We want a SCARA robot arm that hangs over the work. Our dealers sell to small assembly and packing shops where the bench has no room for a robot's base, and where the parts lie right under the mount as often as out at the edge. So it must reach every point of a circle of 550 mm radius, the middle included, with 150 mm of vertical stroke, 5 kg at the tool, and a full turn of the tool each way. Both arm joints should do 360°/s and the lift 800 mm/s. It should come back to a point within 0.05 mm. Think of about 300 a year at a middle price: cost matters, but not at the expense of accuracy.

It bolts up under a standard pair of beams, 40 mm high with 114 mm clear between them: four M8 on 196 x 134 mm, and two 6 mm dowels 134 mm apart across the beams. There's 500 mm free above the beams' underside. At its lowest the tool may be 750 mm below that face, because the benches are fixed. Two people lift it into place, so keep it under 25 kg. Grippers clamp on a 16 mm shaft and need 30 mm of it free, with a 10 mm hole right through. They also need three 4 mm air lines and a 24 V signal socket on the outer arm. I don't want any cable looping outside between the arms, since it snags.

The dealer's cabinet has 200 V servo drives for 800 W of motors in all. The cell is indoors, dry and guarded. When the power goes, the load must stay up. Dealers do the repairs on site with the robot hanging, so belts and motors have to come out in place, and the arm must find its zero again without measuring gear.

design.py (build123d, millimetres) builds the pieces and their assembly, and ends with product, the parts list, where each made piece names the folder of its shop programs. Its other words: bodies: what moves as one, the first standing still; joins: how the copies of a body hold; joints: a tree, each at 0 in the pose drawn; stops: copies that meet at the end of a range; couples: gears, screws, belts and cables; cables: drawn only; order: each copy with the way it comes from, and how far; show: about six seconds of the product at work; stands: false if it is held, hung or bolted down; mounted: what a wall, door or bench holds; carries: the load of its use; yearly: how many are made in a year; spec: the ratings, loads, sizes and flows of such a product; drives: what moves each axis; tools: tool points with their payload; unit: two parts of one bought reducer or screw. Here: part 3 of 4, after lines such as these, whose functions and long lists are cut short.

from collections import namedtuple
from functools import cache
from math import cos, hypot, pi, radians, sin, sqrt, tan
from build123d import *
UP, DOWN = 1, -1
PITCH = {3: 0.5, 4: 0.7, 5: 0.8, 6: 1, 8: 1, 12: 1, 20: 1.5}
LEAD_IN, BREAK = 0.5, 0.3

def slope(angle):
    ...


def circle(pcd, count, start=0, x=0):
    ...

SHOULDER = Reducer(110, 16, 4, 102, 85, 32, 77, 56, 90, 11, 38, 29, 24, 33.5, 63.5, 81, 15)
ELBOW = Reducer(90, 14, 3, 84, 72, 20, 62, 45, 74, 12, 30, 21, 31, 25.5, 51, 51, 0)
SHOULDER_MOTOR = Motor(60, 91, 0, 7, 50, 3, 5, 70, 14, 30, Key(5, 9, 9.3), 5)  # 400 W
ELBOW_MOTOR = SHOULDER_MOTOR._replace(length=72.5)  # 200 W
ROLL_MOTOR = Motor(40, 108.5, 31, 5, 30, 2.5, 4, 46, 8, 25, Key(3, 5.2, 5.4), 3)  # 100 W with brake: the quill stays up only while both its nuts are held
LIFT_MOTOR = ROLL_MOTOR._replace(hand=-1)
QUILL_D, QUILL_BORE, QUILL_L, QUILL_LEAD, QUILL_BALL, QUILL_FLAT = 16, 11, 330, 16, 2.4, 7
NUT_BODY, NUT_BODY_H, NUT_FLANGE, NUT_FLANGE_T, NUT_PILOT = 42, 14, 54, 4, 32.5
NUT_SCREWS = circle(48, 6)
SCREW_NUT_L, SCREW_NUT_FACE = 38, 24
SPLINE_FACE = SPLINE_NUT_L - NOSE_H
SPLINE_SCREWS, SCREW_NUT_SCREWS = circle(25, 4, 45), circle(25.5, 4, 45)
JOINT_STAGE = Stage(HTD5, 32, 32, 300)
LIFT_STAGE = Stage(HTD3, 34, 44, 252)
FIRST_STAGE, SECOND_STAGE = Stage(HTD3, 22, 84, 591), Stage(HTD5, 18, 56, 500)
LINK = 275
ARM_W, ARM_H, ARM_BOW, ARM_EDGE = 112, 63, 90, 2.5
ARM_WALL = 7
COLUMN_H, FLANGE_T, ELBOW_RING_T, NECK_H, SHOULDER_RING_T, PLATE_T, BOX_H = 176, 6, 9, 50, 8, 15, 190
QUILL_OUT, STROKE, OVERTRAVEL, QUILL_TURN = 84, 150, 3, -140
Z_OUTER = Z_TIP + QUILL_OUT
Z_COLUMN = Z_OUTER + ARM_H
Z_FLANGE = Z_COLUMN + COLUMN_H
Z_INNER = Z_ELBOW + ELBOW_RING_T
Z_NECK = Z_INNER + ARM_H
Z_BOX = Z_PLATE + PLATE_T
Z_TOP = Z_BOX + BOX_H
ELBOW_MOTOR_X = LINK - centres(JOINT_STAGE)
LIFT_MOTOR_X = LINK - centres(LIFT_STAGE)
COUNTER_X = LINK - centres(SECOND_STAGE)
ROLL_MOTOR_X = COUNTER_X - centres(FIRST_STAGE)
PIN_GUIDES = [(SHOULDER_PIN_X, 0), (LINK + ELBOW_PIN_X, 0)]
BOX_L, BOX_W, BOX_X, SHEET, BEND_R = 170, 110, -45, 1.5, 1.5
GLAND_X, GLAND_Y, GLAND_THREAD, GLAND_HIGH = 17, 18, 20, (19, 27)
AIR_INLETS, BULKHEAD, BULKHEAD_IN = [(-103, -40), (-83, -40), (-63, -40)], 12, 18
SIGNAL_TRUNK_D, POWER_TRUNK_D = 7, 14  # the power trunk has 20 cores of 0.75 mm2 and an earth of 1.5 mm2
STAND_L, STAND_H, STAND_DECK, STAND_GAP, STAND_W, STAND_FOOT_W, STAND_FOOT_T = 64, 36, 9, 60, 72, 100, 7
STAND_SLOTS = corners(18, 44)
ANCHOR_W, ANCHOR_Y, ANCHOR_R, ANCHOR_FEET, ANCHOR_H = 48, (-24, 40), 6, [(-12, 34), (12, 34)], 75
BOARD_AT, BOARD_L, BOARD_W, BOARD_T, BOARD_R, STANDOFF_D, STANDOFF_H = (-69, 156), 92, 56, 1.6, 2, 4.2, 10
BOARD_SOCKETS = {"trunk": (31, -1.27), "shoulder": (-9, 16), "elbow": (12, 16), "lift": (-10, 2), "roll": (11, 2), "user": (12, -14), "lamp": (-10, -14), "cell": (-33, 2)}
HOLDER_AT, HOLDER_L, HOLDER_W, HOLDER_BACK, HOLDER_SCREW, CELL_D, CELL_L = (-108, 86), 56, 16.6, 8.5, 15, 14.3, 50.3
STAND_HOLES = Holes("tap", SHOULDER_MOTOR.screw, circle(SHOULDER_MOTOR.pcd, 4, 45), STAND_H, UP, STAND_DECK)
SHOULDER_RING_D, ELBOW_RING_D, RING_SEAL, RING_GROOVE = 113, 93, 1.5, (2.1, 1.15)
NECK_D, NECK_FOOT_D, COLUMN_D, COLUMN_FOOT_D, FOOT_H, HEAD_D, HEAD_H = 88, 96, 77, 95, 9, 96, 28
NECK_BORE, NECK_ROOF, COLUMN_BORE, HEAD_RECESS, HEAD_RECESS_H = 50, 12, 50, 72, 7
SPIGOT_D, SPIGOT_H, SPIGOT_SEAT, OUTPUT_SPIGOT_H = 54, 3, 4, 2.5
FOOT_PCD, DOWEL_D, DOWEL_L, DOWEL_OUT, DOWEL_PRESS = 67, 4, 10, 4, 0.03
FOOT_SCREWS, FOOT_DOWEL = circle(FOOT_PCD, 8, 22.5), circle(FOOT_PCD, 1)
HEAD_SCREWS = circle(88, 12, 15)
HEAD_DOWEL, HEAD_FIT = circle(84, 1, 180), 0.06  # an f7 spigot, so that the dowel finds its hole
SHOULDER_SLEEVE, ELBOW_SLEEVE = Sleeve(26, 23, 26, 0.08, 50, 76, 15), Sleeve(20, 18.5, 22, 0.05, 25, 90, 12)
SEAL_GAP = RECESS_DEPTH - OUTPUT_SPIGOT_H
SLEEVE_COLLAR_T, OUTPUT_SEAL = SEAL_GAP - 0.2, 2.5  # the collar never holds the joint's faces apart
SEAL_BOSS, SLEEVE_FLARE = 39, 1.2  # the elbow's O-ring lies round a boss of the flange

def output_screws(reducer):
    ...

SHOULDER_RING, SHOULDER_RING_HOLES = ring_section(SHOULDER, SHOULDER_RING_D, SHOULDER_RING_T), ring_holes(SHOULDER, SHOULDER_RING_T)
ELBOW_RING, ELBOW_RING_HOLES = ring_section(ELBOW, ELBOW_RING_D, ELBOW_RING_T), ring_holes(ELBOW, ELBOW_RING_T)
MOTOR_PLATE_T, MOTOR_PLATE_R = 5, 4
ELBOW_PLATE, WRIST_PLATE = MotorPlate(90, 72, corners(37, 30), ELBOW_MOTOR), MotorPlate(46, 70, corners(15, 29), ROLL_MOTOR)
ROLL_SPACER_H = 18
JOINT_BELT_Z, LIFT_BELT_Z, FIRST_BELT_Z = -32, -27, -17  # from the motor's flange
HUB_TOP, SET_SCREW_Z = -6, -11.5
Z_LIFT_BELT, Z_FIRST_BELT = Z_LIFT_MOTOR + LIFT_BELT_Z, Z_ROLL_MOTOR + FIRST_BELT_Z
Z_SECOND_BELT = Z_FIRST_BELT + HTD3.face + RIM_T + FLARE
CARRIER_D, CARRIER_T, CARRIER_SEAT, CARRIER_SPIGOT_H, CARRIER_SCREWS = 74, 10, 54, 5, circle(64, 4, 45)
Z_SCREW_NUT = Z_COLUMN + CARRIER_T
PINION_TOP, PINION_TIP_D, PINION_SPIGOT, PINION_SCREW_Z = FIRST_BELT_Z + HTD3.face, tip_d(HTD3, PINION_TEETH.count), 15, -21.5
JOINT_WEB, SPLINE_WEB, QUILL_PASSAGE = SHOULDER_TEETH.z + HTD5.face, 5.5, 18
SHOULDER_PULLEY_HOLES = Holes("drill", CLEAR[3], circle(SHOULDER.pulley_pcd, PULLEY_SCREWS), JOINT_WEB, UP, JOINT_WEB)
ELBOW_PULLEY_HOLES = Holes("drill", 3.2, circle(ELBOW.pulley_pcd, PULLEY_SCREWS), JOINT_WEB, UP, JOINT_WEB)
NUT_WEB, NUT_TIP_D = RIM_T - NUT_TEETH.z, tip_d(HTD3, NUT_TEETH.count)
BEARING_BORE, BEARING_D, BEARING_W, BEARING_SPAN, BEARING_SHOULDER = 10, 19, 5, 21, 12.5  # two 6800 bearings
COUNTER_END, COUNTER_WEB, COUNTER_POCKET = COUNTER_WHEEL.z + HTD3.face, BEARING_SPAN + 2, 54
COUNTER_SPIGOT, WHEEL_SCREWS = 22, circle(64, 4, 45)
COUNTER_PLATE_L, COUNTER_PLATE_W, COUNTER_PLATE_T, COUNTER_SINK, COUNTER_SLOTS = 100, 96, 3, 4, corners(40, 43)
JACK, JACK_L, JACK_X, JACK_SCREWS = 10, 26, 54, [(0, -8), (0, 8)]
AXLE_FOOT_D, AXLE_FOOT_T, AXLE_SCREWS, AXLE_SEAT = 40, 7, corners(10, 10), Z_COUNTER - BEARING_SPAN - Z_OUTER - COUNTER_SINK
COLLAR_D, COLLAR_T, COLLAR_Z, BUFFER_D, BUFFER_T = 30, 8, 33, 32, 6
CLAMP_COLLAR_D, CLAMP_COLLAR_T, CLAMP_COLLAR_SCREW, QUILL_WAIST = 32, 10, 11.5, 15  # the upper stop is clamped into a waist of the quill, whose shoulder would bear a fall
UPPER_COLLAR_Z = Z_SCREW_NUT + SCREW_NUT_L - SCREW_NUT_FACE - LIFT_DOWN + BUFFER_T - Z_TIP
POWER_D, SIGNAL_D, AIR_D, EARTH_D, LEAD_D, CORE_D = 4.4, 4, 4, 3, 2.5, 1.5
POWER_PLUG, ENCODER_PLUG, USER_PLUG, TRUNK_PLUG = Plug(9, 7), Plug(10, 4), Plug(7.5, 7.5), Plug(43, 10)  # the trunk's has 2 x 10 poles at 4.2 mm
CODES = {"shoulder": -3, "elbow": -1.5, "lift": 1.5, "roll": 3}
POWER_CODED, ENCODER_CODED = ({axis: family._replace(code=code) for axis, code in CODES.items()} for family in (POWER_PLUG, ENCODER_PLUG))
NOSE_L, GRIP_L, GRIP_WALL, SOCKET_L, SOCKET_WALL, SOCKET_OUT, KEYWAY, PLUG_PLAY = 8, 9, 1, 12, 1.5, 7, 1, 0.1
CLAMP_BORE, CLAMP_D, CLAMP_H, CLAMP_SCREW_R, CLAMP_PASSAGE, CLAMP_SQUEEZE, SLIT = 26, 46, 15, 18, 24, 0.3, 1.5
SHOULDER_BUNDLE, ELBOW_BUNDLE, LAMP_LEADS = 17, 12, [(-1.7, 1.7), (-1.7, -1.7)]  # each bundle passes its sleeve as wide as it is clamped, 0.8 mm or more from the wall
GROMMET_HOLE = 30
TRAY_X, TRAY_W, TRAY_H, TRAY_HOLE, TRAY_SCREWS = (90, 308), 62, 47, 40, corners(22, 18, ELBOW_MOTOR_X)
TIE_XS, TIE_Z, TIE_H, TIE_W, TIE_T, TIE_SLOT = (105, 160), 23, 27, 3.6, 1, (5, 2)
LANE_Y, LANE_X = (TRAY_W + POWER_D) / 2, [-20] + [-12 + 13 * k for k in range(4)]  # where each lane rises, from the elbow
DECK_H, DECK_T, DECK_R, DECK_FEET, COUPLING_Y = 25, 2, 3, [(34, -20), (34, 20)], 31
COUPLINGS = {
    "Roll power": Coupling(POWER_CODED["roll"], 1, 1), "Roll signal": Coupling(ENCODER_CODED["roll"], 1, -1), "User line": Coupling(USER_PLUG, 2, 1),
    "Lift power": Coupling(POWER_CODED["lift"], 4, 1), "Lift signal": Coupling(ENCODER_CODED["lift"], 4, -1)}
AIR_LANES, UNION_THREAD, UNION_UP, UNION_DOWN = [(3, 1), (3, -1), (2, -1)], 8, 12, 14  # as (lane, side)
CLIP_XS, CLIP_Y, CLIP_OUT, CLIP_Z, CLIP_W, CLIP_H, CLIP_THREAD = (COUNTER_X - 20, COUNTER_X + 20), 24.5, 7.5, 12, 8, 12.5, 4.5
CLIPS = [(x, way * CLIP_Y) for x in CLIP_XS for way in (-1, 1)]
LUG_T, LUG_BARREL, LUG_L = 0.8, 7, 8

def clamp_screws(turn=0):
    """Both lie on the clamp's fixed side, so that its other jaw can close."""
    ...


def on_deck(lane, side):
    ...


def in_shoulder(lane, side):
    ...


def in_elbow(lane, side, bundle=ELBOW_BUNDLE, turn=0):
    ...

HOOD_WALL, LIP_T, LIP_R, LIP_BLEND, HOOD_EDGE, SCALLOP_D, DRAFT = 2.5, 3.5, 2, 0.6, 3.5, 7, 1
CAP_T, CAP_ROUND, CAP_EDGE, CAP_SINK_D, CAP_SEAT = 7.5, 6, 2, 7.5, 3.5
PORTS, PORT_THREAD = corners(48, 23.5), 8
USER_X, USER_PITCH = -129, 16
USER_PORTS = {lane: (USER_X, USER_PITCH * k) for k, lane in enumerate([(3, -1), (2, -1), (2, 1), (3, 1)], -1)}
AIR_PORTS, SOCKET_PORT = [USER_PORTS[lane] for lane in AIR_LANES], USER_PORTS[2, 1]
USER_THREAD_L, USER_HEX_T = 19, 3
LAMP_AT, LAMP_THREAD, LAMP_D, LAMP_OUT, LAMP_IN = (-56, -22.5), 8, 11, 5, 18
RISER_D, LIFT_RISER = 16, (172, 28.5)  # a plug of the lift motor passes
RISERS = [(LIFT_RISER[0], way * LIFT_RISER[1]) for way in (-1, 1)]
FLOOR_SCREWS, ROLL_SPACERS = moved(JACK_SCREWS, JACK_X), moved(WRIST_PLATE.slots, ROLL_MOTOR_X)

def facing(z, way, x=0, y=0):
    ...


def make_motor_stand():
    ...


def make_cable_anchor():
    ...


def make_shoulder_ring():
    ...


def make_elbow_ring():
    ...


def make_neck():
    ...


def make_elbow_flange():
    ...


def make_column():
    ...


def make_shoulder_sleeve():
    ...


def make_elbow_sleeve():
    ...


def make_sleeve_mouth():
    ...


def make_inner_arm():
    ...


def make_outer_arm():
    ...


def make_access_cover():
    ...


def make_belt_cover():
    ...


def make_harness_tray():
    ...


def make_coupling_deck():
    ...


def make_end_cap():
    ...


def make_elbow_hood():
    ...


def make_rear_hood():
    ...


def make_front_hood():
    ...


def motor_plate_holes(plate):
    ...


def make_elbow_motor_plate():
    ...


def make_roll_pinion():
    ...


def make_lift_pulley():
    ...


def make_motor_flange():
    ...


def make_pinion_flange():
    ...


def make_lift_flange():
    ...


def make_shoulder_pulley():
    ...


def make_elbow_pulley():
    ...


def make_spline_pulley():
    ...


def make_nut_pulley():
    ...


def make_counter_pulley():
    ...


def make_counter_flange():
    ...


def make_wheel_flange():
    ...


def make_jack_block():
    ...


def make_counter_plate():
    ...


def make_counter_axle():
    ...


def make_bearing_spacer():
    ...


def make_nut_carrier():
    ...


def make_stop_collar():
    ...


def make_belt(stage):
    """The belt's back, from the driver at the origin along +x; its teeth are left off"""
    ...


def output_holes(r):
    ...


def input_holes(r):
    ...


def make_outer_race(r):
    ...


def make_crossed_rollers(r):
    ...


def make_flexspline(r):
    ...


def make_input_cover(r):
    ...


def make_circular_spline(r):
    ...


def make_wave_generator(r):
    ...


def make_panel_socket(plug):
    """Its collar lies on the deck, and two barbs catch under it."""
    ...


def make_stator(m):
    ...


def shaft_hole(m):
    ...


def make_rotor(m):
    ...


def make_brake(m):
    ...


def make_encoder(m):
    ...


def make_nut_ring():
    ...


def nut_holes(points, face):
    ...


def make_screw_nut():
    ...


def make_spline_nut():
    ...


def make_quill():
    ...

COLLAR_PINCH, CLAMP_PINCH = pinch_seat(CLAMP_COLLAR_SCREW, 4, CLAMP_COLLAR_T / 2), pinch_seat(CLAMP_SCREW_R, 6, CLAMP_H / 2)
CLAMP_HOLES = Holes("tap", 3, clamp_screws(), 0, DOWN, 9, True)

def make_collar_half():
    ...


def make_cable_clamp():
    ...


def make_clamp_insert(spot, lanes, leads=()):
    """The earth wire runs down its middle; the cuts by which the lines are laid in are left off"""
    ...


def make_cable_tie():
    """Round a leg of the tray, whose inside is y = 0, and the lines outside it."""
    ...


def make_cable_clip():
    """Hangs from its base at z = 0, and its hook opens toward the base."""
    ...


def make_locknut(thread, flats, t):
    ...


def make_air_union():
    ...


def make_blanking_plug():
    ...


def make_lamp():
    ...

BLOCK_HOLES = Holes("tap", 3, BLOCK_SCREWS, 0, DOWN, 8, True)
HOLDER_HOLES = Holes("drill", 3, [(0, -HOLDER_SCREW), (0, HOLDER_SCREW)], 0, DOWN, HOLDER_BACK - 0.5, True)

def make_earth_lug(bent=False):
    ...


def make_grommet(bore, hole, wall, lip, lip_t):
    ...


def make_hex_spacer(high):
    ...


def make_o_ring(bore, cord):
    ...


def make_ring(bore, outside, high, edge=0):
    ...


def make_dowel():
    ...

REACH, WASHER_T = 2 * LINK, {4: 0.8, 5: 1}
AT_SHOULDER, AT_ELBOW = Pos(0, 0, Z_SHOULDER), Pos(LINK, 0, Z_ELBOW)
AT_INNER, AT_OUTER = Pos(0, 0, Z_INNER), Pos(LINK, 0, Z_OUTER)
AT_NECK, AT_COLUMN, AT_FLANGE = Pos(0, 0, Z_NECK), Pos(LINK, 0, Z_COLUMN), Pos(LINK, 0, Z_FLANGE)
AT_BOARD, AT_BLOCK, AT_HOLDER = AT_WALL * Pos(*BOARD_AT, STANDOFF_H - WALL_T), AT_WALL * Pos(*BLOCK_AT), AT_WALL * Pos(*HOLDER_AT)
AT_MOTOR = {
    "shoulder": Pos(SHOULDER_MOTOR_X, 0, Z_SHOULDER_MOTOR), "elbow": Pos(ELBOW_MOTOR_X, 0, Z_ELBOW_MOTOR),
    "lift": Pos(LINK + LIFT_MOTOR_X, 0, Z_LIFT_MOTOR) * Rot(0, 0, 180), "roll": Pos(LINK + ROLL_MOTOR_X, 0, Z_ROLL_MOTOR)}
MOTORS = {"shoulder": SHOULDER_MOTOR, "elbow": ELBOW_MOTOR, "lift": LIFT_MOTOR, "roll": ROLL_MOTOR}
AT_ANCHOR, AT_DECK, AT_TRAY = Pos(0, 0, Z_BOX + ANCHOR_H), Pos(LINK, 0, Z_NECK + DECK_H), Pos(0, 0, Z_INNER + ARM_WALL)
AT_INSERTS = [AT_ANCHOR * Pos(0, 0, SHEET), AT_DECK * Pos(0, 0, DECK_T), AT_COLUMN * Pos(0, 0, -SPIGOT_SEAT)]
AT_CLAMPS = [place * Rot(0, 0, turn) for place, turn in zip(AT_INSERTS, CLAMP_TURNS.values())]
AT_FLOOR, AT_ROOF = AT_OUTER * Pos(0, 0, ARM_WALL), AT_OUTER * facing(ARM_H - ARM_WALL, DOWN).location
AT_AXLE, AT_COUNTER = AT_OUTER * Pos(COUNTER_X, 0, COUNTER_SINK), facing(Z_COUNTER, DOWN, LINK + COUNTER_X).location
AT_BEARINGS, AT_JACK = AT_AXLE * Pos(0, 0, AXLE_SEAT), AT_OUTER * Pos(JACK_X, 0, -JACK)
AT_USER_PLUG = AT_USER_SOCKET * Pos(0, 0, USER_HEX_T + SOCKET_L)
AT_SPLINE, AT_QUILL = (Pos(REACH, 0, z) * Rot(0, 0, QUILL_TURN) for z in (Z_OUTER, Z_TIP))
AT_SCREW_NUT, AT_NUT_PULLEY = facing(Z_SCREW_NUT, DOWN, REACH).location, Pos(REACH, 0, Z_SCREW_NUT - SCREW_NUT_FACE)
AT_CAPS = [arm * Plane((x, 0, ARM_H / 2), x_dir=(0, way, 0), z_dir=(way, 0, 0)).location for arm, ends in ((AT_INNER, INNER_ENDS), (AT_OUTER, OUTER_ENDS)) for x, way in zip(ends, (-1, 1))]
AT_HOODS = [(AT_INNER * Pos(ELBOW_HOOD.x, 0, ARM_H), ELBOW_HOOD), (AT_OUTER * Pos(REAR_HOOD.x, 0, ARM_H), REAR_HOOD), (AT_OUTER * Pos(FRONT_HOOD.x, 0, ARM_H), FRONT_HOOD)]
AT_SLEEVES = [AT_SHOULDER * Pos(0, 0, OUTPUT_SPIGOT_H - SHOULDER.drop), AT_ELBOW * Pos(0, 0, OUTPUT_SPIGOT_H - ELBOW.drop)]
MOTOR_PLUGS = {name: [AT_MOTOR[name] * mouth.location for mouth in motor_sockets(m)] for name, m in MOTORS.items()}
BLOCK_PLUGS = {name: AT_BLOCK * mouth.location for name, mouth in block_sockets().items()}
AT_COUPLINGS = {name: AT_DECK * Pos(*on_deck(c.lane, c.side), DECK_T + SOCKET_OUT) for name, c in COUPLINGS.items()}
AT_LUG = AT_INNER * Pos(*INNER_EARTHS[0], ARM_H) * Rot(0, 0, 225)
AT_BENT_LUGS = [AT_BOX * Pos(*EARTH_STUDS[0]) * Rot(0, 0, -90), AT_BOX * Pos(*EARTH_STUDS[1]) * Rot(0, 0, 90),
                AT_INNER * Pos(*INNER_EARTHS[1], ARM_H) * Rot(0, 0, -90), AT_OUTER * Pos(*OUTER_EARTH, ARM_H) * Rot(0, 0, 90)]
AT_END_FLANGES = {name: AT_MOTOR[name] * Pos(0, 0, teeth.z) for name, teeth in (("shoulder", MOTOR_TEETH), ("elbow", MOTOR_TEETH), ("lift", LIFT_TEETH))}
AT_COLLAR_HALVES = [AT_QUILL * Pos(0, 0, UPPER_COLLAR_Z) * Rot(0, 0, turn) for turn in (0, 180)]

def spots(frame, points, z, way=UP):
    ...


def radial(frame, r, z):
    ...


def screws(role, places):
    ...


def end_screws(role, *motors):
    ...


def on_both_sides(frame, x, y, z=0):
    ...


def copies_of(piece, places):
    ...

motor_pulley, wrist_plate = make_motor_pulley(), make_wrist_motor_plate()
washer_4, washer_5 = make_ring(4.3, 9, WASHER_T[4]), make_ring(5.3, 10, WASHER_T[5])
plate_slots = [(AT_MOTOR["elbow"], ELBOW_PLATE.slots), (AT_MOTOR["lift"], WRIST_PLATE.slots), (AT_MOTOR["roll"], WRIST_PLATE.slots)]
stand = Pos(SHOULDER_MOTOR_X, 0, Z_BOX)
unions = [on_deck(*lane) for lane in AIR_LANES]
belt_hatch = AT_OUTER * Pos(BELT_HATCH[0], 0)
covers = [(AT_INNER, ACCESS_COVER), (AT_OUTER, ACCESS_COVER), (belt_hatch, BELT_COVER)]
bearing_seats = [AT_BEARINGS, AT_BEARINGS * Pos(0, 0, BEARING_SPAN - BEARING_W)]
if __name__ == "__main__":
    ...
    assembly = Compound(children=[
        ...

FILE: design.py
        AT_COUPLINGS["Roll signal"] * make_panel_socket(ENCODER_CODED["roll"]),  # Roll signal socket-1
        AT_COUPLINGS["User line"] * make_panel_socket(USER_PLUG),  # User line socket-1
        *copies_of(make_air_union(), spots(AT_DECK, unions, DECK_T) + spots(AT_OUTER, AIR_PORTS, 0, DOWN)),  # Air union
        *copies_of(make_locknut(UNION_THREAD, 10, 3), spots(AT_DECK, unions, 0, DOWN) + spots(AT_FLOOR, AIR_PORTS, 0)),  # Union nut
        AT_LUG * make_earth_lug(),  # Earth lug-1
        *copies_of(make_earth_lug(bent=True), AT_BENT_LUGS),  # Bent earth lug
        *screws("Earth screw", [lug * Pos(0, 0, LUG_T) for lug in (*AT_BENT_LUGS, AT_LUG)]),  # Earth screw
        *copies_of(make_hex_spacer(ANCHOR_H), spots(AT_ANCHOR, ANCHOR_FEET, -ANCHOR_H)),  # Long spacer
        *copies_of(make_hex_spacer(DECK_H), spots(AT_DECK, DECK_FEET, -DECK_H)),  # Short spacer
        AT_ANCHOR * make_cable_anchor(),  # Cable anchor-1
        AT_DECK * make_coupling_deck(),  # Coupling deck-1
        *screws("Anchor screw", spots(AT_ANCHOR, ANCHOR_FEET, SHEET) + spots(AT_DECK, DECK_FEET, DECK_T)),  # Anchor screw
        *copies_of(make_cable_clamp(), AT_CLAMPS),  # Cable clamp
        *screws("Pinch screw", [clamp * CLAMP_PINCH.location for clamp in AT_CLAMPS]),  # Pinch screw
        *screws("Clamp screw", [place for clamp, wall in zip(AT_CLAMPS, (SHEET, DECK_T, ARM_WALL - SPIGOT_SEAT)) for place in spots(clamp, clamp_screws(), -wall, DOWN)]),  # Clamp screw
        AT_INSERTS[0] * make_clamp_insert(in_shoulder, range(5), LAMP_LEADS),  # Shoulder insert-1
        *copies_of(make_clamp_insert(in_elbow, range(1, 5)), AT_INSERTS[1:]),  # Elbow insert
        AT_TRAY * make_harness_tray(),  # Harness tray-1
        *screws("Tray screw", spots(AT_TRAY, TRAY_SCREWS, SHEET)),  # Tray screw
        *copies_of(make_cable_tie(), [place for x in TIE_XS for place in on_both_sides(AT_TRAY, x, TRAY_W / 2 - SHEET, TIE_Z)]),  # Cable tie
        *copies_of(make_cable_clip(), [place for x in CLIP_XS for place in on_both_sides(AT_ROOF, x, CLIP_Y)]),  # Cable clip
        *screws("Clip screw", spots(AT_ROOF, CLIPS, CLIP_H)),  # Clip screw
        AT_NECK * Pos(0, 0, -ARM_WALL) * make_grommet(CLAMP_PASSAGE, GROMMET_HOLE, ARM_WALL - SPIGOT_SEAT, 2, 2.5),  # Shoulder grommet-1
        *copies_of(make_grommet(8, RISER_D, ARM_WALL, 1, 1.2), spots(AT_OUTER, RISERS, ARM_H - ARM_WALL)),  # Riser grommet

        stand * make_motor_stand(),  # Motor stand-1
        *copies_of(washer_5, spots(stand, STAND_SLOTS, STAND_FOOT_T)),  # Stand washer
        *screws("Stand screw", spots(stand, STAND_SLOTS, STAND_FOOT_T + WASHER_T[5])),  # Stand screw
        AT_MOTOR["shoulder"] * make_stator(SHOULDER_MOTOR),  # Shoulder stator-1
        AT_MOTOR["shoulder"] * make_rotor(SHOULDER_MOTOR),  # Shoulder rotor-1
        AT_MOTOR["shoulder"] * make_encoder(SHOULDER_MOTOR),  # Shoulder encoder-1
        *screws("Shoulder motor screw", spots(AT_MOTOR["shoulder"], STAND_HOLES.points, SHOULDER_MOTOR.flange)),  # Shoulder motor screw
        *copies_of(motor_pulley, [AT_MOTOR["shoulder"], AT_MOTOR["elbow"]]),  # Motor pulley
        *copies_of(make_motor_flange(), [AT_END_FLANGES["shoulder"], AT_END_FLANGES["elbow"]]),  # Motor flange
        *end_screws("Motor flange screw", "shoulder", "elbow"),  # Motor flange screw
        *screws("Joint set screw", [radial(AT_MOTOR[name], MOTORS[name].key.top + 6, SET_SCREW_Z) for name in ("shoulder", "elbow")]),  # Joint set screw
        *copies_of(make_belt(JOINT_STAGE), [AT_MOTOR[name] * Pos(0, 0, JOINT_BELT_Z) for name in ("shoulder", "elbow")]),  # Joint belt
        AT_SHOULDER * Pos(0, 0, SHOULDER.top) * make_shoulder_pulley(),  # Shoulder pulley-1
        *screws("Joint pulley screw", spots(AT_SHOULDER, SHOULDER_PULLEY_HOLES.points, SHOULDER.top + JOINT_WEB)),  # Joint pulley screw
        AT_SHOULDER * make_shoulder_ring(),  # Shoulder ring-1
        AT_SHOULDER * Pos(0, 0, RING_GROOVE[1] / 2) * make_o_ring(SHOULDER.pilot, RING_SEAL),  # Shoulder ring seal-1
        AT_SHOULDER * make_outer_race(SHOULDER),  # Shoulder outer race-1
        AT_SHOULDER * make_crossed_rollers(SHOULDER),  # Shoulder crossed rollers-1
        AT_SHOULDER * make_flexspline(SHOULDER),  # Shoulder flexspline-1
        AT_SHOULDER * make_input_cover(SHOULDER),  # Shoulder input cover-1
        AT_SHOULDER * make_circular_spline(SHOULDER),  # Shoulder circular spline-1
        AT_SHOULDER * make_wave_generator(SHOULDER),  # Shoulder wave generator-1
        *screws("Shoulder ring screw", spots(AT_SHOULDER, SHOULDER_RING_HOLES.points, -SHOULDER.race, DOWN)),  # Shoulder ring screw
        AT_SLEEVES[0] * make_shoulder_sleeve(),  # Shoulder sleeve-1
        AT_SLEEVES[0] * Pos(0, 0, SEAL_GAP / 2) * make_o_ring(SHOULDER_SLEEVE.collar, OUTPUT_SEAL),  # Shoulder output seal-1
        AT_NECK * make_neck(),  # Neck-1
        *screws("Neck screw", spots(AT_NECK, output_screws(SHOULDER), NECK_H - NECK_ROOF, DOWN)),  # Neck screw

        AT_INNER * make_inner_arm(),  # Inner arm-1
        *copies_of(make_dowel(), [place for foot in (AT_NECK, AT_COLUMN) for place in spots(foot, FOOT_DOWEL, -DOWEL_OUT)] + spots(AT_FLANGE, HEAD_DOWEL, DOWEL_OUT, DOWN)),  # Dowel
        *screws("Arm screw", [place for foot in (AT_NECK, AT_COLUMN) for place in spots(foot, FOOT_SCREWS, -ARM_WALL, DOWN)]),  # Arm screw
        *copies_of(make_access_cover(), [AT_INNER, AT_OUTER]),  # Access cover
        belt_hatch * make_belt_cover(),  # Belt cover-1
        *screws("Cover screw", [place for frame, cover in covers for place in spots(frame, cover.screws, 0, DOWN)]),  # Cover screw
        *copies_of(make_blanking_plug(), spots(AT_INNER, PIN_GUIDES, ARM_H) + spots(AT_INNER, PIN_GUIDES, 0, DOWN)),  # Blanking plug
        AT_INNER * Pos(*LAMP_AT) * Rot(180, 0, 0) * make_lamp(),  # Lamp-1
        AT_INNER * Pos(*LAMP_AT, ARM_WALL) * make_locknut(LAMP_THREAD, 10, 3),  # Lamp nut-1
        *copies_of(make_end_cap(), AT_CAPS),  # End cap
        *screws("Cap screw", [place for cap in AT_CAPS for place in spots(cap, PORTS, CAP_SEAT)]),  # Cap screw
        AT_HOODS[0][0] * make_elbow_hood(),  # Elbow hood-1
        AT_HOODS[1][0] * make_rear_hood(),  # Rear hood-1
        AT_HOODS[2][0] * make_front_hood(),  # Front hood-1
        *screws("Hood screw", [place for frame, hood in AT_HOODS for place in spots(frame, hood.screws, LIP_T)]),  # Hood screw

        AT_MOTOR["elbow"] * Pos(0, 0, -MOTOR_PLATE_T) * make_elbow_motor_plate(),  # Elbow motor plate-1
        *copies_of(washer_4, [place for frame, points in plate_slots for place in spots(frame, points, 0)]),  # Plate washer
        *screws("Plate screw", [place for frame, points in plate_slots for place in spots(frame, points, WASHER_T[4])]),  # Plate screw
        AT_MOTOR["elbow"] * make_stator(ELBOW_MOTOR),  # Elbow stator-1
        AT_MOTOR["elbow"] * make_rotor(ELBOW_MOTOR),  # Elbow rotor-1
        AT_MOTOR["elbow"] * make_encoder(ELBOW_MOTOR),  # Elbow encoder-1
        *screws("Elbow motor screw", spots(AT_MOTOR["elbow"], motor_plate_holes(ELBOW_PLATE).points, ELBOW_MOTOR.flange)),  # Elbow motor screw
        AT_ELBOW * Pos(0, 0, ELBOW.top) * make_elbow_pulley(),  # Elbow pulley-1
        *screws("Elbow pulley screw", spots(AT_ELBOW, ELBOW_PULLEY_HOLES.points, ELBOW.top + JOINT_WEB)),  # Elbow pulley screw
        AT_ELBOW * make_elbow_ring(),  # Elbow ring-1
        AT_ELBOW * Pos(0, 0, RING_GROOVE[1] / 2) * make_o_ring(ELBOW.pilot, RING_SEAL),  # Elbow ring seal-1
        AT_ELBOW * make_outer_race(ELBOW),  # Elbow outer race-1
        AT_ELBOW * make_crossed_rollers(ELBOW),  # Elbow crossed rollers-1
        AT_ELBOW * make_flexspline(ELBOW),  # Elbow flexspline-1
        AT_ELBOW * make_input_cover(ELBOW),  # Elbow input cover-1
        AT_ELBOW * make_circular_spline(ELBOW),  # Elbow circular spline-1
        AT_ELBOW * make_wave_generator(ELBOW),  # Elbow wave generator-1
        *screws("Elbow ring screw", spots(AT_ELBOW, ELBOW_RING_HOLES.points, -ELBOW.race, DOWN)),  # Elbow ring screw
        AT_SLEEVES[1] * make_elbow_sleeve(),  # Elbow sleeve-1
        AT_SLEEVES[1] * Pos(0, 0, ELBOW_SLEEVE.length) * make_sleeve_mouth(),  # Sleeve mouth-1
        AT_SLEEVES[1] * Pos(0, 0, SEAL_GAP / 2) * make_o_ring(SEAL_BOSS, OUTPUT_SEAL),  # Elbow output seal-1
        AT_FLANGE * make_elbow_flange(),  # Elbow flange-1
        *screws("Flange screw", spots(AT_FLANGE, output_screws(ELBOW), -SPIGOT_H, DOWN)),  # Flange screw
        AT_COLUMN * make_column(),  # Column-1
        *screws("Column screw", spots(AT_FLANGE, HEAD_SCREWS, -HEAD_H, DOWN)),  # Column screw

        AT_OUTER * make_outer_arm(),  # Outer arm-1
        *copies_of(make_hex_spacer(ROLL_SPACER_H), spots(AT_FLOOR, ROLL_SPACERS, 0)),  # Motor spacer
        *copies_of(wrist_plate, [AT_MOTOR[name] * Pos(0, 0, -MOTOR_PLATE_T) for name in ("lift", "roll")]),  # Wrist motor plate
        AT_MOTOR["lift"] * make_stator(LIFT_MOTOR),  # Lift stator-1
        AT_MOTOR["lift"] * make_rotor(LIFT_MOTOR),  # Lift rotor-1
        AT_MOTOR["lift"] * make_brake(LIFT_MOTOR),  # Lift brake-1
        AT_MOTOR["lift"] * make_encoder(LIFT_MOTOR),  # Lift encoder-1
        AT_MOTOR["roll"] * make_stator(ROLL_MOTOR),  # Roll stator-1
        AT_MOTOR["roll"] * make_rotor(ROLL_MOTOR),  # Roll rotor-1
        AT_MOTOR["roll"] * make_brake(ROLL_MOTOR),  # Roll brake-1
        AT_MOTOR["roll"] * make_encoder(ROLL_MOTOR),  # Roll encoder-1
        *screws("Wrist motor screw", [place for name in ("lift", "roll") for place in spots(AT_MOTOR[name], motor_plate_holes(WRIST_PLATE).points, ROLL_MOTOR.flange)]),  # Wrist motor screw
        AT_MOTOR["lift"] * make_lift_pulley(),  # Lift pulley-1
        AT_MOTOR["roll"] * make_roll_pinion(),  # Roll pinion-1
        AT_END_FLANGES["lift"] * make_lift_flange(),  # Lift flange-1
        AT_MOTOR["roll"] * facing(PINION_TOP, DOWN).location * make_pinion_flange(),  # Pinion flange-1
        *end_screws("Lift flange screw", "lift"),  # Lift flange screw
        *screws("Wrist set screw", [radial(AT_MOTOR[name], MOTORS[name].key.top + 4, z) for name, z in (("lift", SET_SCREW_Z), ("roll", PINION_SCREW_Z))]),  # Wrist set screw
        Pos(LINK + LIFT_MOTOR_X, 0, Z_LIFT_BELT) * make_belt(LIFT_STAGE),  # Lift belt-1
        Pos(LINK + ROLL_MOTOR_X, 0, Z_FIRST_BELT) * make_belt(FIRST_STAGE),  # First roll belt-1
        Pos(LINK + COUNTER_X, 0, Z_SECOND_BELT) * make_belt(SECOND_STAGE),  # Second roll belt-1
        AT_AXLE * Pos(0, 0, -COUNTER_PLATE_T) * make_counter_plate(),  # Counter plate-1
        *copies_of(washer_4, spots(AT_AXLE, COUNTER_SLOTS, -COUNTER_PLATE_T, DOWN)),  # Counter washer
        *screws("Counter screw", spots(AT_AXLE, COUNTER_SLOTS, -COUNTER_PLATE_T - WASHER_T[4], DOWN)),  # Counter screw
        AT_AXLE * make_counter_axle(),  # Counter axle-1
        *screws("Axle screw", spots(AT_AXLE, AXLE_SCREWS, -COUNTER_PLATE_T, DOWN)),  # Axle screw
        *copies_of(make_ring(BEARING_BORE, 12.9, BEARING_W, BREAK), bearing_seats),  # Bearing inner ring
        *copies_of(make_ring(13.4, BEARING_D, BEARING_W, BREAK), bearing_seats),  # Bearing outer ring
        AT_BEARINGS * Pos(0, 0, BEARING_W) * make_bearing_spacer(),  # Bearing spacer-1
        AT_BEARINGS * Pos(0, 0, BEARING_SPAN) * make_ring(5.3, 12, 2),  # Bearing washer-1
        *screws("Bearing screw", [AT_BEARINGS * Pos(0, 0, BEARING_SPAN + 2)]),  # Bearing screw
        AT_COUNTER * make_counter_pulley(),  # Counter pulley-1
        AT_COUNTER * make_counter_flange(),  # Counter flange-1
        AT_COUNTER * Pos(0, 0, COUNTER_END) * make_wheel_flange(),  # Wheel flange-1
        *screws("Wheel screw", spots(AT_COUNTER, WHEEL_SCREWS, COUNTER_END + SHEET)),  # Wheel screw
        AT_JACK * make_jack_block(),  # Jack block-1
        *screws("Jack screw", [radial(AT_JACK * Rot(0, 0, 180), JACK / 2, JACK / 2)]),  # Jack screw
        *screws("Floor screw", spots(AT_JACK, JACK_SCREWS, 0, DOWN)),  # Floor screw
        Pos(REACH, 0, Z_OUTER) * make_nut_ring(),  # Spline nut ring-1
        AT_SPLINE * make_spline_nut(),  # Spline nut-1
        AT_SPLINE * Pos(0, 0, SPLINE_FACE) * make_spline_pulley(),  # Spline pulley-1
        *screws("Spline pulley screw", spots(AT_SPLINE, SPLINE_SCREWS, SPLINE_FACE + SPLINE_WEB)),  # Spline pulley screw
        Pos(REACH, 0, Z_COLUMN) * make_nut_carrier(),  # Nut carrier-1
        *screws("Carrier screw", spots(Pos(REACH, 0, Z_SCREW_NUT), CARRIER_SCREWS, 0)),  # Carrier screw
        AT_SCREW_NUT * make_nut_ring(),  # Screw nut ring-1
        AT_SCREW_NUT * make_screw_nut(),  # Screw nut-1
        *screws("Nut ring screw", spots(Pos(REACH, 0, Z_OUTER), NUT_SCREWS, -NUT_FLANGE_T, DOWN) + spots(AT_SCREW_NUT, NUT_SCREWS, -NUT_FLANGE_T, DOWN)),  # Nut ring screw
        AT_NUT_PULLEY * make_nut_pulley(),  # Nut pulley-1
        *screws("Nut pulley screw", spots(AT_NUT_PULLEY, SCREW_NUT_SCREWS, -NUT_WEB, DOWN)),  # Nut pulley screw
        AT_QUILL * make_quill(),  # Quill-1
        AT_QUILL * Pos(0, 0, COLLAR_Z) * make_stop_collar(),  # Stop collar-1
        *screws("Collar set screw", [radial(AT_QUILL, QUILL_FLAT + 10, COLLAR_Z + COLLAR_T / 2)]),  # Collar set screw
        *copies_of(make_collar_half(), AT_COLLAR_HALVES),  # Collar half
        *screws("Collar screw", [half * COLLAR_PINCH.location for half in AT_COLLAR_HALVES]),  # Collar screw
        AT_QUILL * Pos(0, 0, UPPER_COLLAR_Z - BUFFER_T) * make_ring(QUILL_D - 0.4, BUFFER_D, BUFFER_T),  # Buffer-1
    ])


# ================================================================ harness

BEND, LANE_PITCH, ARM_BOW_AT = 3.1, 4.5, (50, 42)
Z_LANE, Z_LOOP, Z_GATHER, Z_EARTH_LOOP = Z_INNER + 41, Z_NECK + 57, Z_BOX + 136, Z_BOX + 118

Z_ANCHOR, Z_DECK = Z_BOX + ANCHOR_H, Z_NECK + DECK_H
COIL_D, COIL_TURNS, COIL_STEPS, Z_COIL_TOP, Z_COIL_FOOT = 34, 2, 24, Z_FLANGE - 9, Z_COLUMN + CLAMP_H
# In the outer arm the lines run over the belts, on two levels, and fan out between the eight screws of the column
Z_UPPER_RUN, Z_LOWER_RUN = Z_COLUMN - ARM_WALL - CLIP_Z, Z_COLUMN - ARM_WALL - CLIP_Z - 2 * LANE_PITCH
USER_RUNS, EARTH_RISER = {2: (41.5, Z_UPPER_RUN), 3: (46.5, Z_LOWER_RUN)}, (-60, 0)  # by lane: (y, z) along the arm's side
CORE_BUNDLE_D, TRUNK_LAY, TRUNK_PITCH = 5, 8.6, 10.5  # under its gland the power trunk parts into four bundles of five cores and the earth


def waypoint(body, at, way):
    return [body, [round(v, 2) for v in at], [round(v, 4) for v in way]]


def route(d, finish, *legs):
    """A cable through the corners of each leg (body, corner, corner, ...), every corner rounded to BEND diameters."""
    stops = [(leg[0], Vector(corner)) for leg in legs for corner in leg[1:]]
    ways = [(b[1] - a[1]).normalized() for a, b in zip(stops, stops[1:])]
    through = [(*stops[0], ways[0])]
    for (body, corner), before, after in zip(stops[1:], ways, ways[1:]):
        reach = BEND * d * slope(before.get_angle(after) / 2)
        through += [(body, corner - before * reach, before), (body, corner + after * reach, after)] if reach > 0.01 else [(body, corner, after)]
    through.append((*stops[-1], ways[-1]))
    return {"d": d, "finish": finish, "through": [waypoint(*point) for point in through]}


def tail(plug, further=0):
    return tuple((plug * Pos(0, 0, GRIP_L + further)).position)


def lug_end(lug, bent):
    return tuple((lug * (Pos(LUG_BARREL - 0.5, 0, LUG_T + LUG_L) if bent else Pos(LUG_BARREL + LUG_L, 0, 3 * LUG_T))).position)


def at_elbow(spot, z):
    return LINK + spot[0], spot[1], z


def from_board(socket):
    x, y, z = (AT_BOARD * Pos(*BOARD_SOCKETS[socket], BOARD_T)).position
    return [(x, y, z), (x, y - 28, z)]


def from_block(outlet, spot):
    start = tail(BLOCK_PLUGS[outlet])
    return [start, tail(BLOCK_PLUGS[outlet], 3), (*spot, start[2])]


def from_inlet(k, spot):
    z = Z_GATHER + 2 + LANE_PITCH * k
    return [(*AIR_INLETS[k], Z_TOP - BULKHEAD_IN), (*AIR_INLETS[k], z), (*spot, z)]


def down_shoulder(head, spot, z, side, y):
    """From the base's clamp down the shoulder bore, and in a slack bow to the tray's ties."""
    return [("base", *head, (*spot, Z_ANCHOR)), ("inner arm", (*spot, Z_NECK - ARM_WALL), (*spot, z), (ARM_BOW_AT[0], side * ARM_BOW_AT[1], z), (TRAY_X[0], y, z))]


def through_shoulder(head, lane, side):
    """On along the tray and up through the inner arm's top, into a socket or a union if the lane has one."""
    z, foot = Z_LANE - LANE_PITCH * lane, (LANE_X[lane], side * LANE_Y)
    low = Z_DECK + DECK_T - (UNION_DOWN if (lane, side) in AIR_LANES else SOCKET_L - SOCKET_OUT)
    rise = [at_elbow(foot, Z_NECK - 6), at_elbow(on_deck(lane, side), low - 4), at_elbow(on_deck(lane, side), low)] if lane else [at_elbow(foot, Z_NECK + 4)]
    return [*down_shoulder(head, in_shoulder(lane, side), z, side, foot[1]), ("inner arm", at_elbow(foot, z), *rise)]


def in_coil(lane, side, t):
    """The slack coil in the column, from its top (t = 0) to its foot (1); it winds fastest where it is widest."""
    swell, wound = 1 - cos(pi * t) ** 4, t - (8 * sin(2 * pi * t) + sin(4 * pi * t)) / (20 * pi)
    spot = in_elbow(lane, side, ELBOW_BUNDLE + (COIL_D - ELBOW_BUNDLE) * swell, 360 * COIL_TURNS * wound)
    return Vector(at_elbow(spot, Z_COIL_TOP + (Z_COIL_FOOT - Z_COIL_TOP) * t))


def through_elbow(kind, lane, side, *onward):
    """From the top of a plug or union through the deck's clamp, straight down the sleeve, round the coil, and through the clamp at the column's foot."""
    high = UNION_UP if (lane, side) in AIR_LANES else SOCKET_OUT + GRIP_L
    foot, spot = on_deck(lane, side), in_elbow(lane, side)
    upper = route(*kind, ("inner arm", at_elbow(foot, Z_DECK + DECK_T + high), at_elbow(foot, Z_LOOP), at_elbow(spot, Z_LOOP), at_elbow(spot, Z_DECK)))
    coil = [waypoint("outer arm", in_coil(lane, side, t), (in_coil(lane, side, t + 0.001) - in_coil(lane, side, t - 0.001)).normalized())
            for t in (k / COIL_STEPS for k in range(COIL_STEPS))]
    lower = route(*kind, ("outer arm", at_elbow(spot, Z_COIL_FOOT), *onward))
    return {**upper, "through": upper["through"] + coil + lower["through"]}


def fan_out(lane, side, y, z):
    """Down from the column's clamp, and out between two of its screws as far as y: forward, across or back."""
    x0, y0 = in_elbow(lane, side)
    return [at_elbow((x0, y0), z), at_elbow((x0 + (lane - 3) * (y - abs(y0)), side * y), z)]


def motor_cables(name, side):
    """Power cables run on the +y side of both bundles, encoder cables on the other."""
    lane, plug = {"elbow": 0, "roll": 1, "lift": 4}[name], MOTOR_PLUGS[name][side < 0]
    spot, into_plug = in_shoulder(lane, side), (tail(plug, 8), tail(plug))
    kind = (POWER_D, "orange rubber") if side > 0 else (SIGNAL_D, "green rubber")
    upper = through_shoulder(from_block(name, spot) if side > 0 else [*from_board(name), (*spot, Z_GATHER - 2 * lane)], lane, side)
    if name == "elbow":
        return [route(*kind, *upper, ("inner arm", *into_plug))]
    if name == "roll":
        onward = [at_elbow(in_elbow(lane, side), Z_UPPER_RUN), (*tail(plug)[:2], Z_UPPER_RUN), tail(plug)]
    else:
        clipped, riser = CLIP_Y + CLIP_OUT, RISERS[side > 0]
        onward = [*fan_out(lane, side, clipped, Z_UPPER_RUN), at_elbow((CLIP_XS[1] + CLIP_W, side * clipped), Z_UPPER_RUN), at_elbow(riser, Z_UPPER_RUN), at_elbow(riser, Z_COLUMN + 10), *into_plug]
    return [route(*kind, *upper), through_elbow(kind, lane, side, *onward)]


def user_lines(d, finish, head, lane, side):
    """They lie loose along the outer arm's side to its tail; where a port is near that side, its line turns in early."""
    (y, z), port = USER_RUNS[lane], USER_PORTS[lane, side]
    end = Z_OUTER + UNION_DOWN if (lane, side) in AIR_LANES else tail(AT_USER_PLUG)[2]
    turn_in = USER_X + 21 * (y - abs(port[1]) < 2 * BEND * d)
    return [route(d, finish, *through_shoulder(head, lane, side)),
            through_elbow((d, finish), lane, side, *fan_out(lane, side, y, z), at_elbow((turn_in, side * y), z), at_elbow(port, z), at_elbow(port, end))]


def from_gland(k):
    """One of the five parts of the power trunk; the last is its earth."""
    x, y = circle(TRUNK_LAY, 5)[k]
    return [(GLAND_X + x, GLAND_Y + y, z) for z in (Z_TOP - 10, Z_TOP - 22)]


def earth_wires():
    """From the power gland to the base plate, and on down the middle of each joint to both arms, past no plug."""
    supply, base, onward, outer = (lug_end(lug, True) for lug in AT_BENT_LUGS)
    inner, middle = lug_end(AT_LUG, False), (0, 0)
    z, y, rise = Z_LANE - 5 * LANE_PITCH, -LANE_Y, (LINK + (LANE_X[2] + LANE_X[3]) / 2, -LANE_Y)
    over = outer[2] + 12
    return [route(EARTH_D, "yellow rubber", *legs) for legs in (
        [("base", *from_gland(4), (*supply[:2], Z_GATHER), supply)],
        [*down_shoulder([base, (*base[:2], Z_EARTH_LOOP), (*middle, Z_EARTH_LOOP)], middle, z, -1, y),
         ("inner arm", (TIE_XS[1] + 10, y, z), (ELBOW_MOTOR_X, y - LANE_PITCH, z), (rise[0], y - LANE_PITCH, z), (rise[0], y - LANE_PITCH, Z_LANE - 5), (*rise, Z_LANE + 10), (*rise, inner[2]), inner)],
        [("inner arm", onward, (*onward[:2], Z_LOOP), at_elbow(middle, Z_LOOP), at_elbow(middle, Z_DECK)),
         ("outer arm", at_elbow(middle, Z_COIL_FOOT), at_elbow(middle, Z_LOWER_RUN), at_elbow(EARTH_RISER, Z_LOWER_RUN), at_elbow(EARTH_RISER, over), (*outer[:2], over), outer)])]


def base_cables():
    inlets = [tail(BLOCK_PLUGS["inlet"] * Pos((k - 1.5) * TRUNK_PITCH, 0)) for k in range(4)]
    outlet, (power, encoder) = tail(BLOCK_PLUGS["shoulder"]), (tail(plug) for plug in MOTOR_PLUGS["shoulder"])
    trunk, socket, cell = from_board("trunk")[0], from_board("shoulder"), from_board("cell")
    holder = tuple((AT_HOLDER * Pos(0, HOLDER_L / 2, HOLDER_BACK + CELL_D / 2)).position)
    low, aside = power[2] - 15, -BOX_W / 2 + 17
    return [
        route(POWER_TRUNK_D, "black rubber", ("base", (GLAND_X, GLAND_Y, Z_TOP + 15), (GLAND_X, GLAND_Y, Z_TOP - 10))),
        *[route(CORE_BUNDLE_D, "black rubber", ("base", *from_gland(k), (*inlet[:2], inlet[2] + 12), inlet)) for k, inlet in enumerate(inlets)],
        route(SIGNAL_TRUNK_D, "black rubber", ("base", (GLAND_X, -GLAND_Y, Z_TOP + 10), (GLAND_X, -GLAND_Y, trunk[2]), (trunk[0], -GLAND_Y, trunk[2]), trunk)),
        route(POWER_D, "orange rubber", ("base", outlet, (*outlet[:2], low), (*power[:2], low), power)),
        route(SIGNAL_D, "green rubber", ("base", *socket, (encoder[0], aside, socket[0][2]), (encoder[0], aside, encoder[2] - 15), (*encoder[:2], encoder[2] - 15), encoder)),
        route(LEAD_D, "red rubber", ("base", *cell, (*cell[1][:2], holder[2] + 22), (*holder[:2], holder[2] + 7), holder))]


def lamp_lead(finish, spot):
    """Into the bundle from behind, and out of it under the lowest lane."""
    (x, y, z), out = from_board("lamp")
    top, aside = Z_INNER + LAMP_IN, spot[1]
    lamp = (LAMP_AT[0], LAMP_AT[1] + aside)
    in_base = [(x + aside, y, z), (x + aside, out[1] + aside, z), (-38, 18 + aside, Z_GATHER - 4), (*spot, Z_GATHER - 14), (*spot, Z_ANCHOR)]
    in_arm = [(*spot, Z_NECK - ARM_WALL), (*spot, top + 2), (-35, aside, top + 2), (*lamp, top + 16), (*lamp, top)]
    return route(CORE_D, finish, ("base", *in_base), ("inner arm", *in_arm))


# ================================================================ product

def each(name, first, last=0):
    """Copies 1 to first, or first to last."""
    return [f"{name}-{k}" for k in (range(first, last + 1) if last else range(1, first + 1))]


def one(*names):
    return [f"{name}-1" for name in names]


def made(name, material, finish):
    return {name: {"folder": name.lower().replace(" ", "_"), "material": material, "finish": finish}}


def unit(sold_as, parts, material="steel"):
    """parts: name -> (finish, grams) or (finish, grams, threads)"""
    return {name: {"bought": sold_as, "material": material, "finish": p[0], "grams": p[1], **({"threads": p[2]} if len(p) > 2 else {})} for name, p in parts.items()}


def thread(male, d, z0, z1, x=0, y=0):
    return {"male": male, "d": d, "pitch": PITCH[d], "from": [x, y, z0], "to": [x, y, z1]}


def pinch_thread(x, z, y0, y1):
    return {**thread(False, 4, z, z), "from": [x, y0, z], "to": [x, y1, z]}


def tapped(h):
    return [thread(False, h.d, h.z, h.z - h.way * h.depth, x, y) for x, y in h.points]


REDUCER_PARTS = ("outer race", "crossed rollers", "flexspline", "input cover", "circular spline", "wave generator")


def reducer_unit(joint, r, size, grams):
    finishes = ("blackened steel", "steel", "steel", "steel", "steel", "steel")
    threads = {"circular spline": (tapped(output_holes(r)),), "wave generator": (tapped(input_holes(r)),)}
    return unit(f"housed hollow-shaft strain wave reducer with crossed-roller bearing, size {size}, {r.ratio - 1}:1",
                {f"{joint} {part}": (finish, g, *threads.get(part, ())) for part, finish, g in zip(REDUCER_PARTS, finishes, grams)})


def motor_unit(joint, rating, grams):
    parts = zip(("stator", "rotor", "encoder", "brake"), ("black paint", "steel", "black plastic", "black paint"), grams)
    return unit(f"AC servo motor 200 V {rating}, 3000 rpm rated and 6000 at most, keyed shaft, 17-bit absolute encoder",
                {f"{joint} {part}": (finish, g, *[tapped(shaft_hole(MOTORS[joint.lower()]))] * (part == "rotor")) for part, finish, g in parts})


def reducer_parts(joint, count=6):
    return one(*[f"{joint} {part}" for part in REDUCER_PARTS[:count]])


def motor_parts(joint):
    return one(f"{joint} stator", f"{joint} rotor", f"{joint} encoder") + one(f"{joint} brake") * bool(MOTORS[joint.lower()].brake)


def put(copies, way=None, travel=0, **more):
    return {"put": copies, **({"from": way, "travel": travel} if way else {}), **more}


def hinge(name, on, moves, x, z, **more):
    return {"name": name, "type": "hinge", "on": on, "moves": moves, "at": [x, 0, z], "axis": [0, 0, 1], **more}


def belt_drive(follows, drive, follower, driver, belt):
    return {"follows": follows, "drive": drive, "between": [follower, driver], "belt": belt}


ABOVE, BELOW, FRONT, BEHIND, NEAR, FAR = [0, 0, 1], [0, 0, -1], [1, 0, 0], [-1, 0, 0], [0, -1, 0], [0, 1, 0]
COLLAR_WAY, *HALF_WAYS = ([*circle(2, 1, QUILL_TURN + turn)[0], 0] for turn in (0, 90, 270))
PLUG_RATINGS = {POWER_PLUG[:2]: "power connector, 6 poles, 250 V 10 A", ENCODER_PLUG[:2]: "screened signal connector, 6 poles, 30 V 1 A",
                USER_PLUG[:2]: "signal connector, 6 poles, 50 V 2 A", TRUNK_PLUG[:2]: "power connector, 20 poles at 4.2 mm, 250 V 10 A"}
CODE_LETTERS = dict(zip([0, *CODES.values()], "NABCD"))
DECK_SOCKETS, DECK_PLUGS = (one(*[f"{name} {part}" for name in COUPLINGS]) for part in ("socket", "plug"))
FRONT_OUTLET_PLUGS = ["Elbow power plug-1", "Lift power plug-2", "Roll power plug-2"]
ALLOY, SATIN, WHITE, GREY = "aluminium 6061-T6", "#dcdce0 anodised aluminium", "#f2f2f0 paint", "#d2d2d2 plastic"


def reducer_group(joint):
    return {"group": f"{joint} reducer", "steps": [put(reducer_parts(joint)), put(one(f"{joint} ring seal"), ABOVE, 40), put(one(f"{joint} ring"), ABOVE, 40)]}


def output_group(joint, carrier):
    return {"group": f"{joint} output", "steps": [put([carrier]), put(one(f"{joint} sleeve"), ABOVE, 25), put(one(f"{joint} output seal"), ABOVE, 100)]}


def motor_group(joint, mount, motor_screws, wheel, flange, set_screw, way, *belt):
    """The pulley is pushed down onto its flange before the set screw is tightened."""
    name, copy = flange.split("-")
    below = [put([piece], BELOW, 40) for piece in (wheel, *belt, flange, f"{name} screw-{copy}")]
    return {"group": f"{joint} drive", "steps": [put([mount]), put(motor_parts(joint), ABOVE, 45), put(motor_screws, ABOVE, 130), *below, put([set_screw], way, 40)]}


def clamp_parts(k, insert):
    return [f"Cable clamp-{k}", insert, f"Pinch screw-{k}", *each("Clamp screw", 2 * k - 1, 2 * k)]


def clamp_steps(k, insert, way):
    clamp, _, pinch, *fixing = clamp_parts(k, insert)
    return [put([clamp], ABOVE, 25), put(fixing, BELOW, 70), put([insert], ABOVE, 25), put([pinch], way, 30)]


def from_tail(copies, lift):
    """In through the outer arm's open rear end, and down."""
    return put(copies, path=[[0, 0, lift], [-30, 0, 0]])


def coupling(name):
    plug = COUPLINGS[name].plug
    return {**unit(f"{PLUG_RATINGS[plug[:2]]}, snap-in panel socket, code {CODE_LETTERS[plug.code]}", {f"{name} socket": ("black plastic", 2)}, "PA6"), **bought_plug(f"{name} plug", plug)}


def bought_plug(name, plug, grams=3):
    return unit(f"{PLUG_RATINGS[plug[:2]]}, latching plug, code {CODE_LETTERS[plug.code]}", {name: ("black plastic", grams)}, "PA6")


def cap_steps(k):
    way = FRONT if k % 2 == 0 else BEHIND
    return [put([f"End cap-{k}"], way, 20), put(each("Cap screw", 4 * k - 3, 4 * k), way, 20)]


product = {
    "name": "Hanging four-axis SCARA robot, 550 mm",
    "yearly": 300,
    "pieces": {
        **made("Base plate", ALLOY, WHITE), **made("Corner post", ALLOY, "aluminium"), **made("Motor stand", ALLOY, SATIN),
        **made("Base shell", "steel DC01", WHITE), **made("Back wall", "aluminium 5052-H32", WHITE), **made("Top panel", "steel DC01", WHITE),
        **made("Encoder board", "FR4", "green plastic"), **made("Cable anchor", "steel DC01", "zinc steel"), **made("Coupling deck", "mild steel S235", "zinc steel"),
        **made("Harness tray", "aluminium 5052-H32", "aluminium"), **made("Wheel flange", "aluminium 5052-H32", SATIN),
        **made("Jack block", "mild steel S235", "zinc steel"), **made("Counter plate", "mild steel S235", "zinc steel"),
        **made("Motor flange", ALLOY, SATIN), **made("Lift flange", ALLOY, SATIN), **made("Pinion flange", ALLOY, SATIN), **made("Counter flange", ALLOY, SATIN),
        **made("Shoulder ring", ALLOY, "aluminium"), **made("Elbow ring", ALLOY, "aluminium"), **made("Elbow flange", ALLOY, "#141414 anodised aluminium"),
        **made("Neck", ALLOY, SATIN), **made("Column", ALLOY, SATIN), **made("Nut carrier", ALLOY, SATIN),
        **made("Shoulder sleeve", "acetal (POM)", "white plastic"), **made("Elbow sleeve", "stainless steel 304", "stainless steel"), **made("Sleeve mouth", "acetal (POM)", "white plastic"),
        **made("Inner arm", "aluminium 6063-T6", SATIN), **made("Outer arm", "aluminium 6063-T6", SATIN),
        **made("Access cover", "aluminium 5052-H32", SATIN), **made("Belt cover", "aluminium 5052-H32", SATIN),
        **made("End cap", "ABS", GREY), **made("Elbow hood", "ABS", GREY), **made("Rear hood", "ABS", GREY), **made("Front hood", "ABS", GREY),
        **made("Elbow motor plate", "mild steel S235", "zinc steel"), **made("Wrist motor plate", "mild steel S235", "zinc steel"),
        **made("Motor pulley", ALLOY, SATIN), **made("Shoulder pulley", ALLOY, SATIN), **made("Elbow pulley", ALLOY, SATIN), **made("Roll pinion", ALLOY, SATIN),
        **made("Lift pulley", ALLOY, SATIN), **made("Counter pulley", ALLOY, SATIN), **made("Spline pulley", ALLOY, SATIN), **made("Nut pulley", ALLOY, SATIN),
        **made("Counter axle", "steel C45", "blackened steel"), **made("Bearing spacer", "stainless steel 303", "stainless steel"), **made("Stop collar", "stainless steel 303", "stainless steel"),
        **reducer_unit("Shoulder", SHOULDER, 25, (435, 40, 50, 370, 600, 355)), **reducer_unit("Elbow", ELBOW, 20, (220, 30, 30, 280, 310, 220)),
        **motor_unit("Shoulder", "400 W 1.27 N m 2.8 A", (830, 300, 70)), **motor_unit("Elbow", "200 W 0.64 N m 1.6 A", (540, 190, 70)),
        **motor_unit("Lift", "100 W 0.32 N m 1.1 A with 24 V spring brake", (300, 110, 40, 190)), **motor_unit("Roll", "100 W 0.32 N m 1.1 A with 24 V spring brake", (300, 110, 40, 190)),
        **unit("ball screw spline 16 x 16, hollow shaft with rotary screw nut", {
            "Quill": ("polished steel", 240), "Screw nut ring": ("steel", 80), "Screw nut": ("steel", 130, tapped(nut_holes(SCREW_NUT_SCREWS, SCREW_NUT_FACE)))}),
        **unit("rotary ball spline nut 16, matched to the quill", {"Spline nut ring": ("steel", 70), "Spline nut": ("#9a9284 steel", 120, tapped(nut_holes(SPLINE_SCREWS, SPLINE_FACE)))}),
        **unit("timing belt HTD 300-5M-12", {"Joint belt": ("black rubber", 14)}, "rubber"), **unit("timing belt HTD 252-3M-9", {"Lift belt": ("black rubber", 6)}, "rubber"),
        **unit("timing belt HTD 591-3M-9", {"First roll belt": ("black rubber", 13)}, "rubber"), **unit("timing belt HTD 500-5M-12", {"Second roll belt": ("black rubber", 22)}, "rubber"),
        **unit("urethane buffer washer 32 x 16 x 6", {"Buffer": ("black rubber", 4)}, "rubber"),
        **unit("two-piece clamp collar 15 x 32 x 10", {"Collar half": ("blackened steel", 19, [pinch_thread(-CLAMP_COLLAR_SCREW, CLAMP_COLLAR_T / 2, SLIT / 2, 11)])}),
        **unit("slit clamp collar 26 x 46 x 15 with two mounting holes", {"Cable clamp": ("aluminium", 42, [pinch_thread(CLAMP_SCREW_R, CLAMP_H / 2, -SLIT / 2, -14), *tapped(CLAMP_HOLES)])}, "aluminium"),
        **unit("split multi-hole cable insert 26, thirteen holes", {"Shoulder insert": ("black rubber", 7)}, "rubber"),
        **unit("split multi-hole cable insert 26, nine holes", {"Elbow insert": ("black rubber", 8)}, "rubber"),
        **unit("cable tie 3.6 x 140", {"Cable tie": ("black plastic", 0.4)}, "PA6"), **unit("screw-on stand-off cable clip for 4 to 4.5 mm", {"Cable clip": ("black plastic", 1)}, "PA6"),
        **unit("blanking plug for an 8 mm hole", {"Blanking plug": ("#d2d2d2 rubber", 0.3)}, "rubber"),
        **unit("split cable grommet 30 / 24", {"Shoulder grommet": ("black rubber", 4)}, "rubber"), **unit("split cable grommet 16 / 8", {"Riser grommet": ("black rubber", 1.5)}, "rubber"),
        **unit("push-in bulkhead union for 4 mm tube, M8 x 1", {"Air union": ("nickel", 6, [thread(True, UNION_THREAD, 0, -UNION_DOWN)])}, "brass"),
        **{name: piece for pair in COUPLINGS for name, piece in coupling(pair).items()},
        **bought_plug("Shoulder power plug", POWER_CODED["shoulder"]), **bought_plug("Elbow power plug", POWER_CODED["elbow"]),
        **bought_plug("Power plug", POWER_PLUG), **bought_plug("Encoder plug", ENCODER_PLUG), **bought_plug("Trunk plug", TRUNK_PLUG, 14),
        **unit("cable gland M20 x 1.5, low cap", {"Signal gland": ("black plastic", 9, [thread(True, GLAND_THREAD, 0, -10)])}, "PA6"),
        **unit("cable gland M20 x 1.5 for 10 to 14 mm", {"Power gland": ("black plastic", 12, [thread(True, GLAND_THREAD, 0, -10)])}, "PA6"),
        **unit("gland locknut M20 x 1.5", {"Gland nut": ("black plastic", 2, [thread(False, GLAND_THREAD, 0, 6)])}, "PA6"),
        **unit("push-in bulkhead union for 4 mm tube, M12 x 1", {"Air fitting": ("black plastic", 12, [thread(True, BULKHEAD, 0, -14)])}, "brass"),
        **unit("rear-mounted panel socket M12 with plug-in back, 6 poles, 24 V 2 A", {"User socket": ("nickel", 16, [thread(True, BULKHEAD, 0, -USER_THREAD_L)])}, "brass"),
        **unit("bulkhead locknut M12 x 1", {"Bulkhead nut": ("nickel", 2, [thread(False, BULKHEAD, 0, 4)])}, "brass"),
        **unit("LED indicator lamp 5 V 0.1 W, M8 x 1", {"Lamp": ("#e8c000 plastic", 3, [thread(True, LAMP_THREAD, 0, -LAMP_IN)])}, "PC"),
        **unit("panel locknut M8 x 1", {"Lamp nut": ("nickel", 1, [thread(False, LAMP_THREAD, 0, 3)])}, "brass"),
        **unit("bulkhead locknut M8 x 1", {"Union nut": ("nickel", 1, [thread(False, UNION_THREAD, 0, 3)])}, "brass"),
        **unit("power distribution block with five coded sockets, 250 V 10 A", {"Plug block": ("grey plastic", 45, tapped(BLOCK_HOLES))}, "PA6"),
        **unit("AA cell holder with lead and plug", {"Cell holder": ("black plastic", 10, tapped(HOLDER_HOLES))}, "PP"),
        **unit("primary cell ER14505 3.6 V 2.4 Ah", {"Backup cell": ("#6a4a9c plastic", 18)}), **unit("crimp ring terminal M4 with toothed eye", {"Earth lug": ("tin", 1)}, "copper"),
        **unit("crimp ring terminal M4 with toothed eye, bent 90 degrees", {"Bent earth lug": ("tin", 1)}, "copper"),
        **{name: unit(f"hex spacer M4 x {h}, male and female", {name: ("zinc steel", h / 3, [thread(True, 4, 0, -6), thread(False, 4, h, h - 9)])})[name]
           for name, h in (("Long spacer", ANCHOR_H), ("Short spacer", DECK_H), ("Motor spacer", ROLL_SPACER_H))},
        **unit("heavy washer 5.3 x 12 x 2", {"Bearing washer": ("zinc steel", 1.4)}),
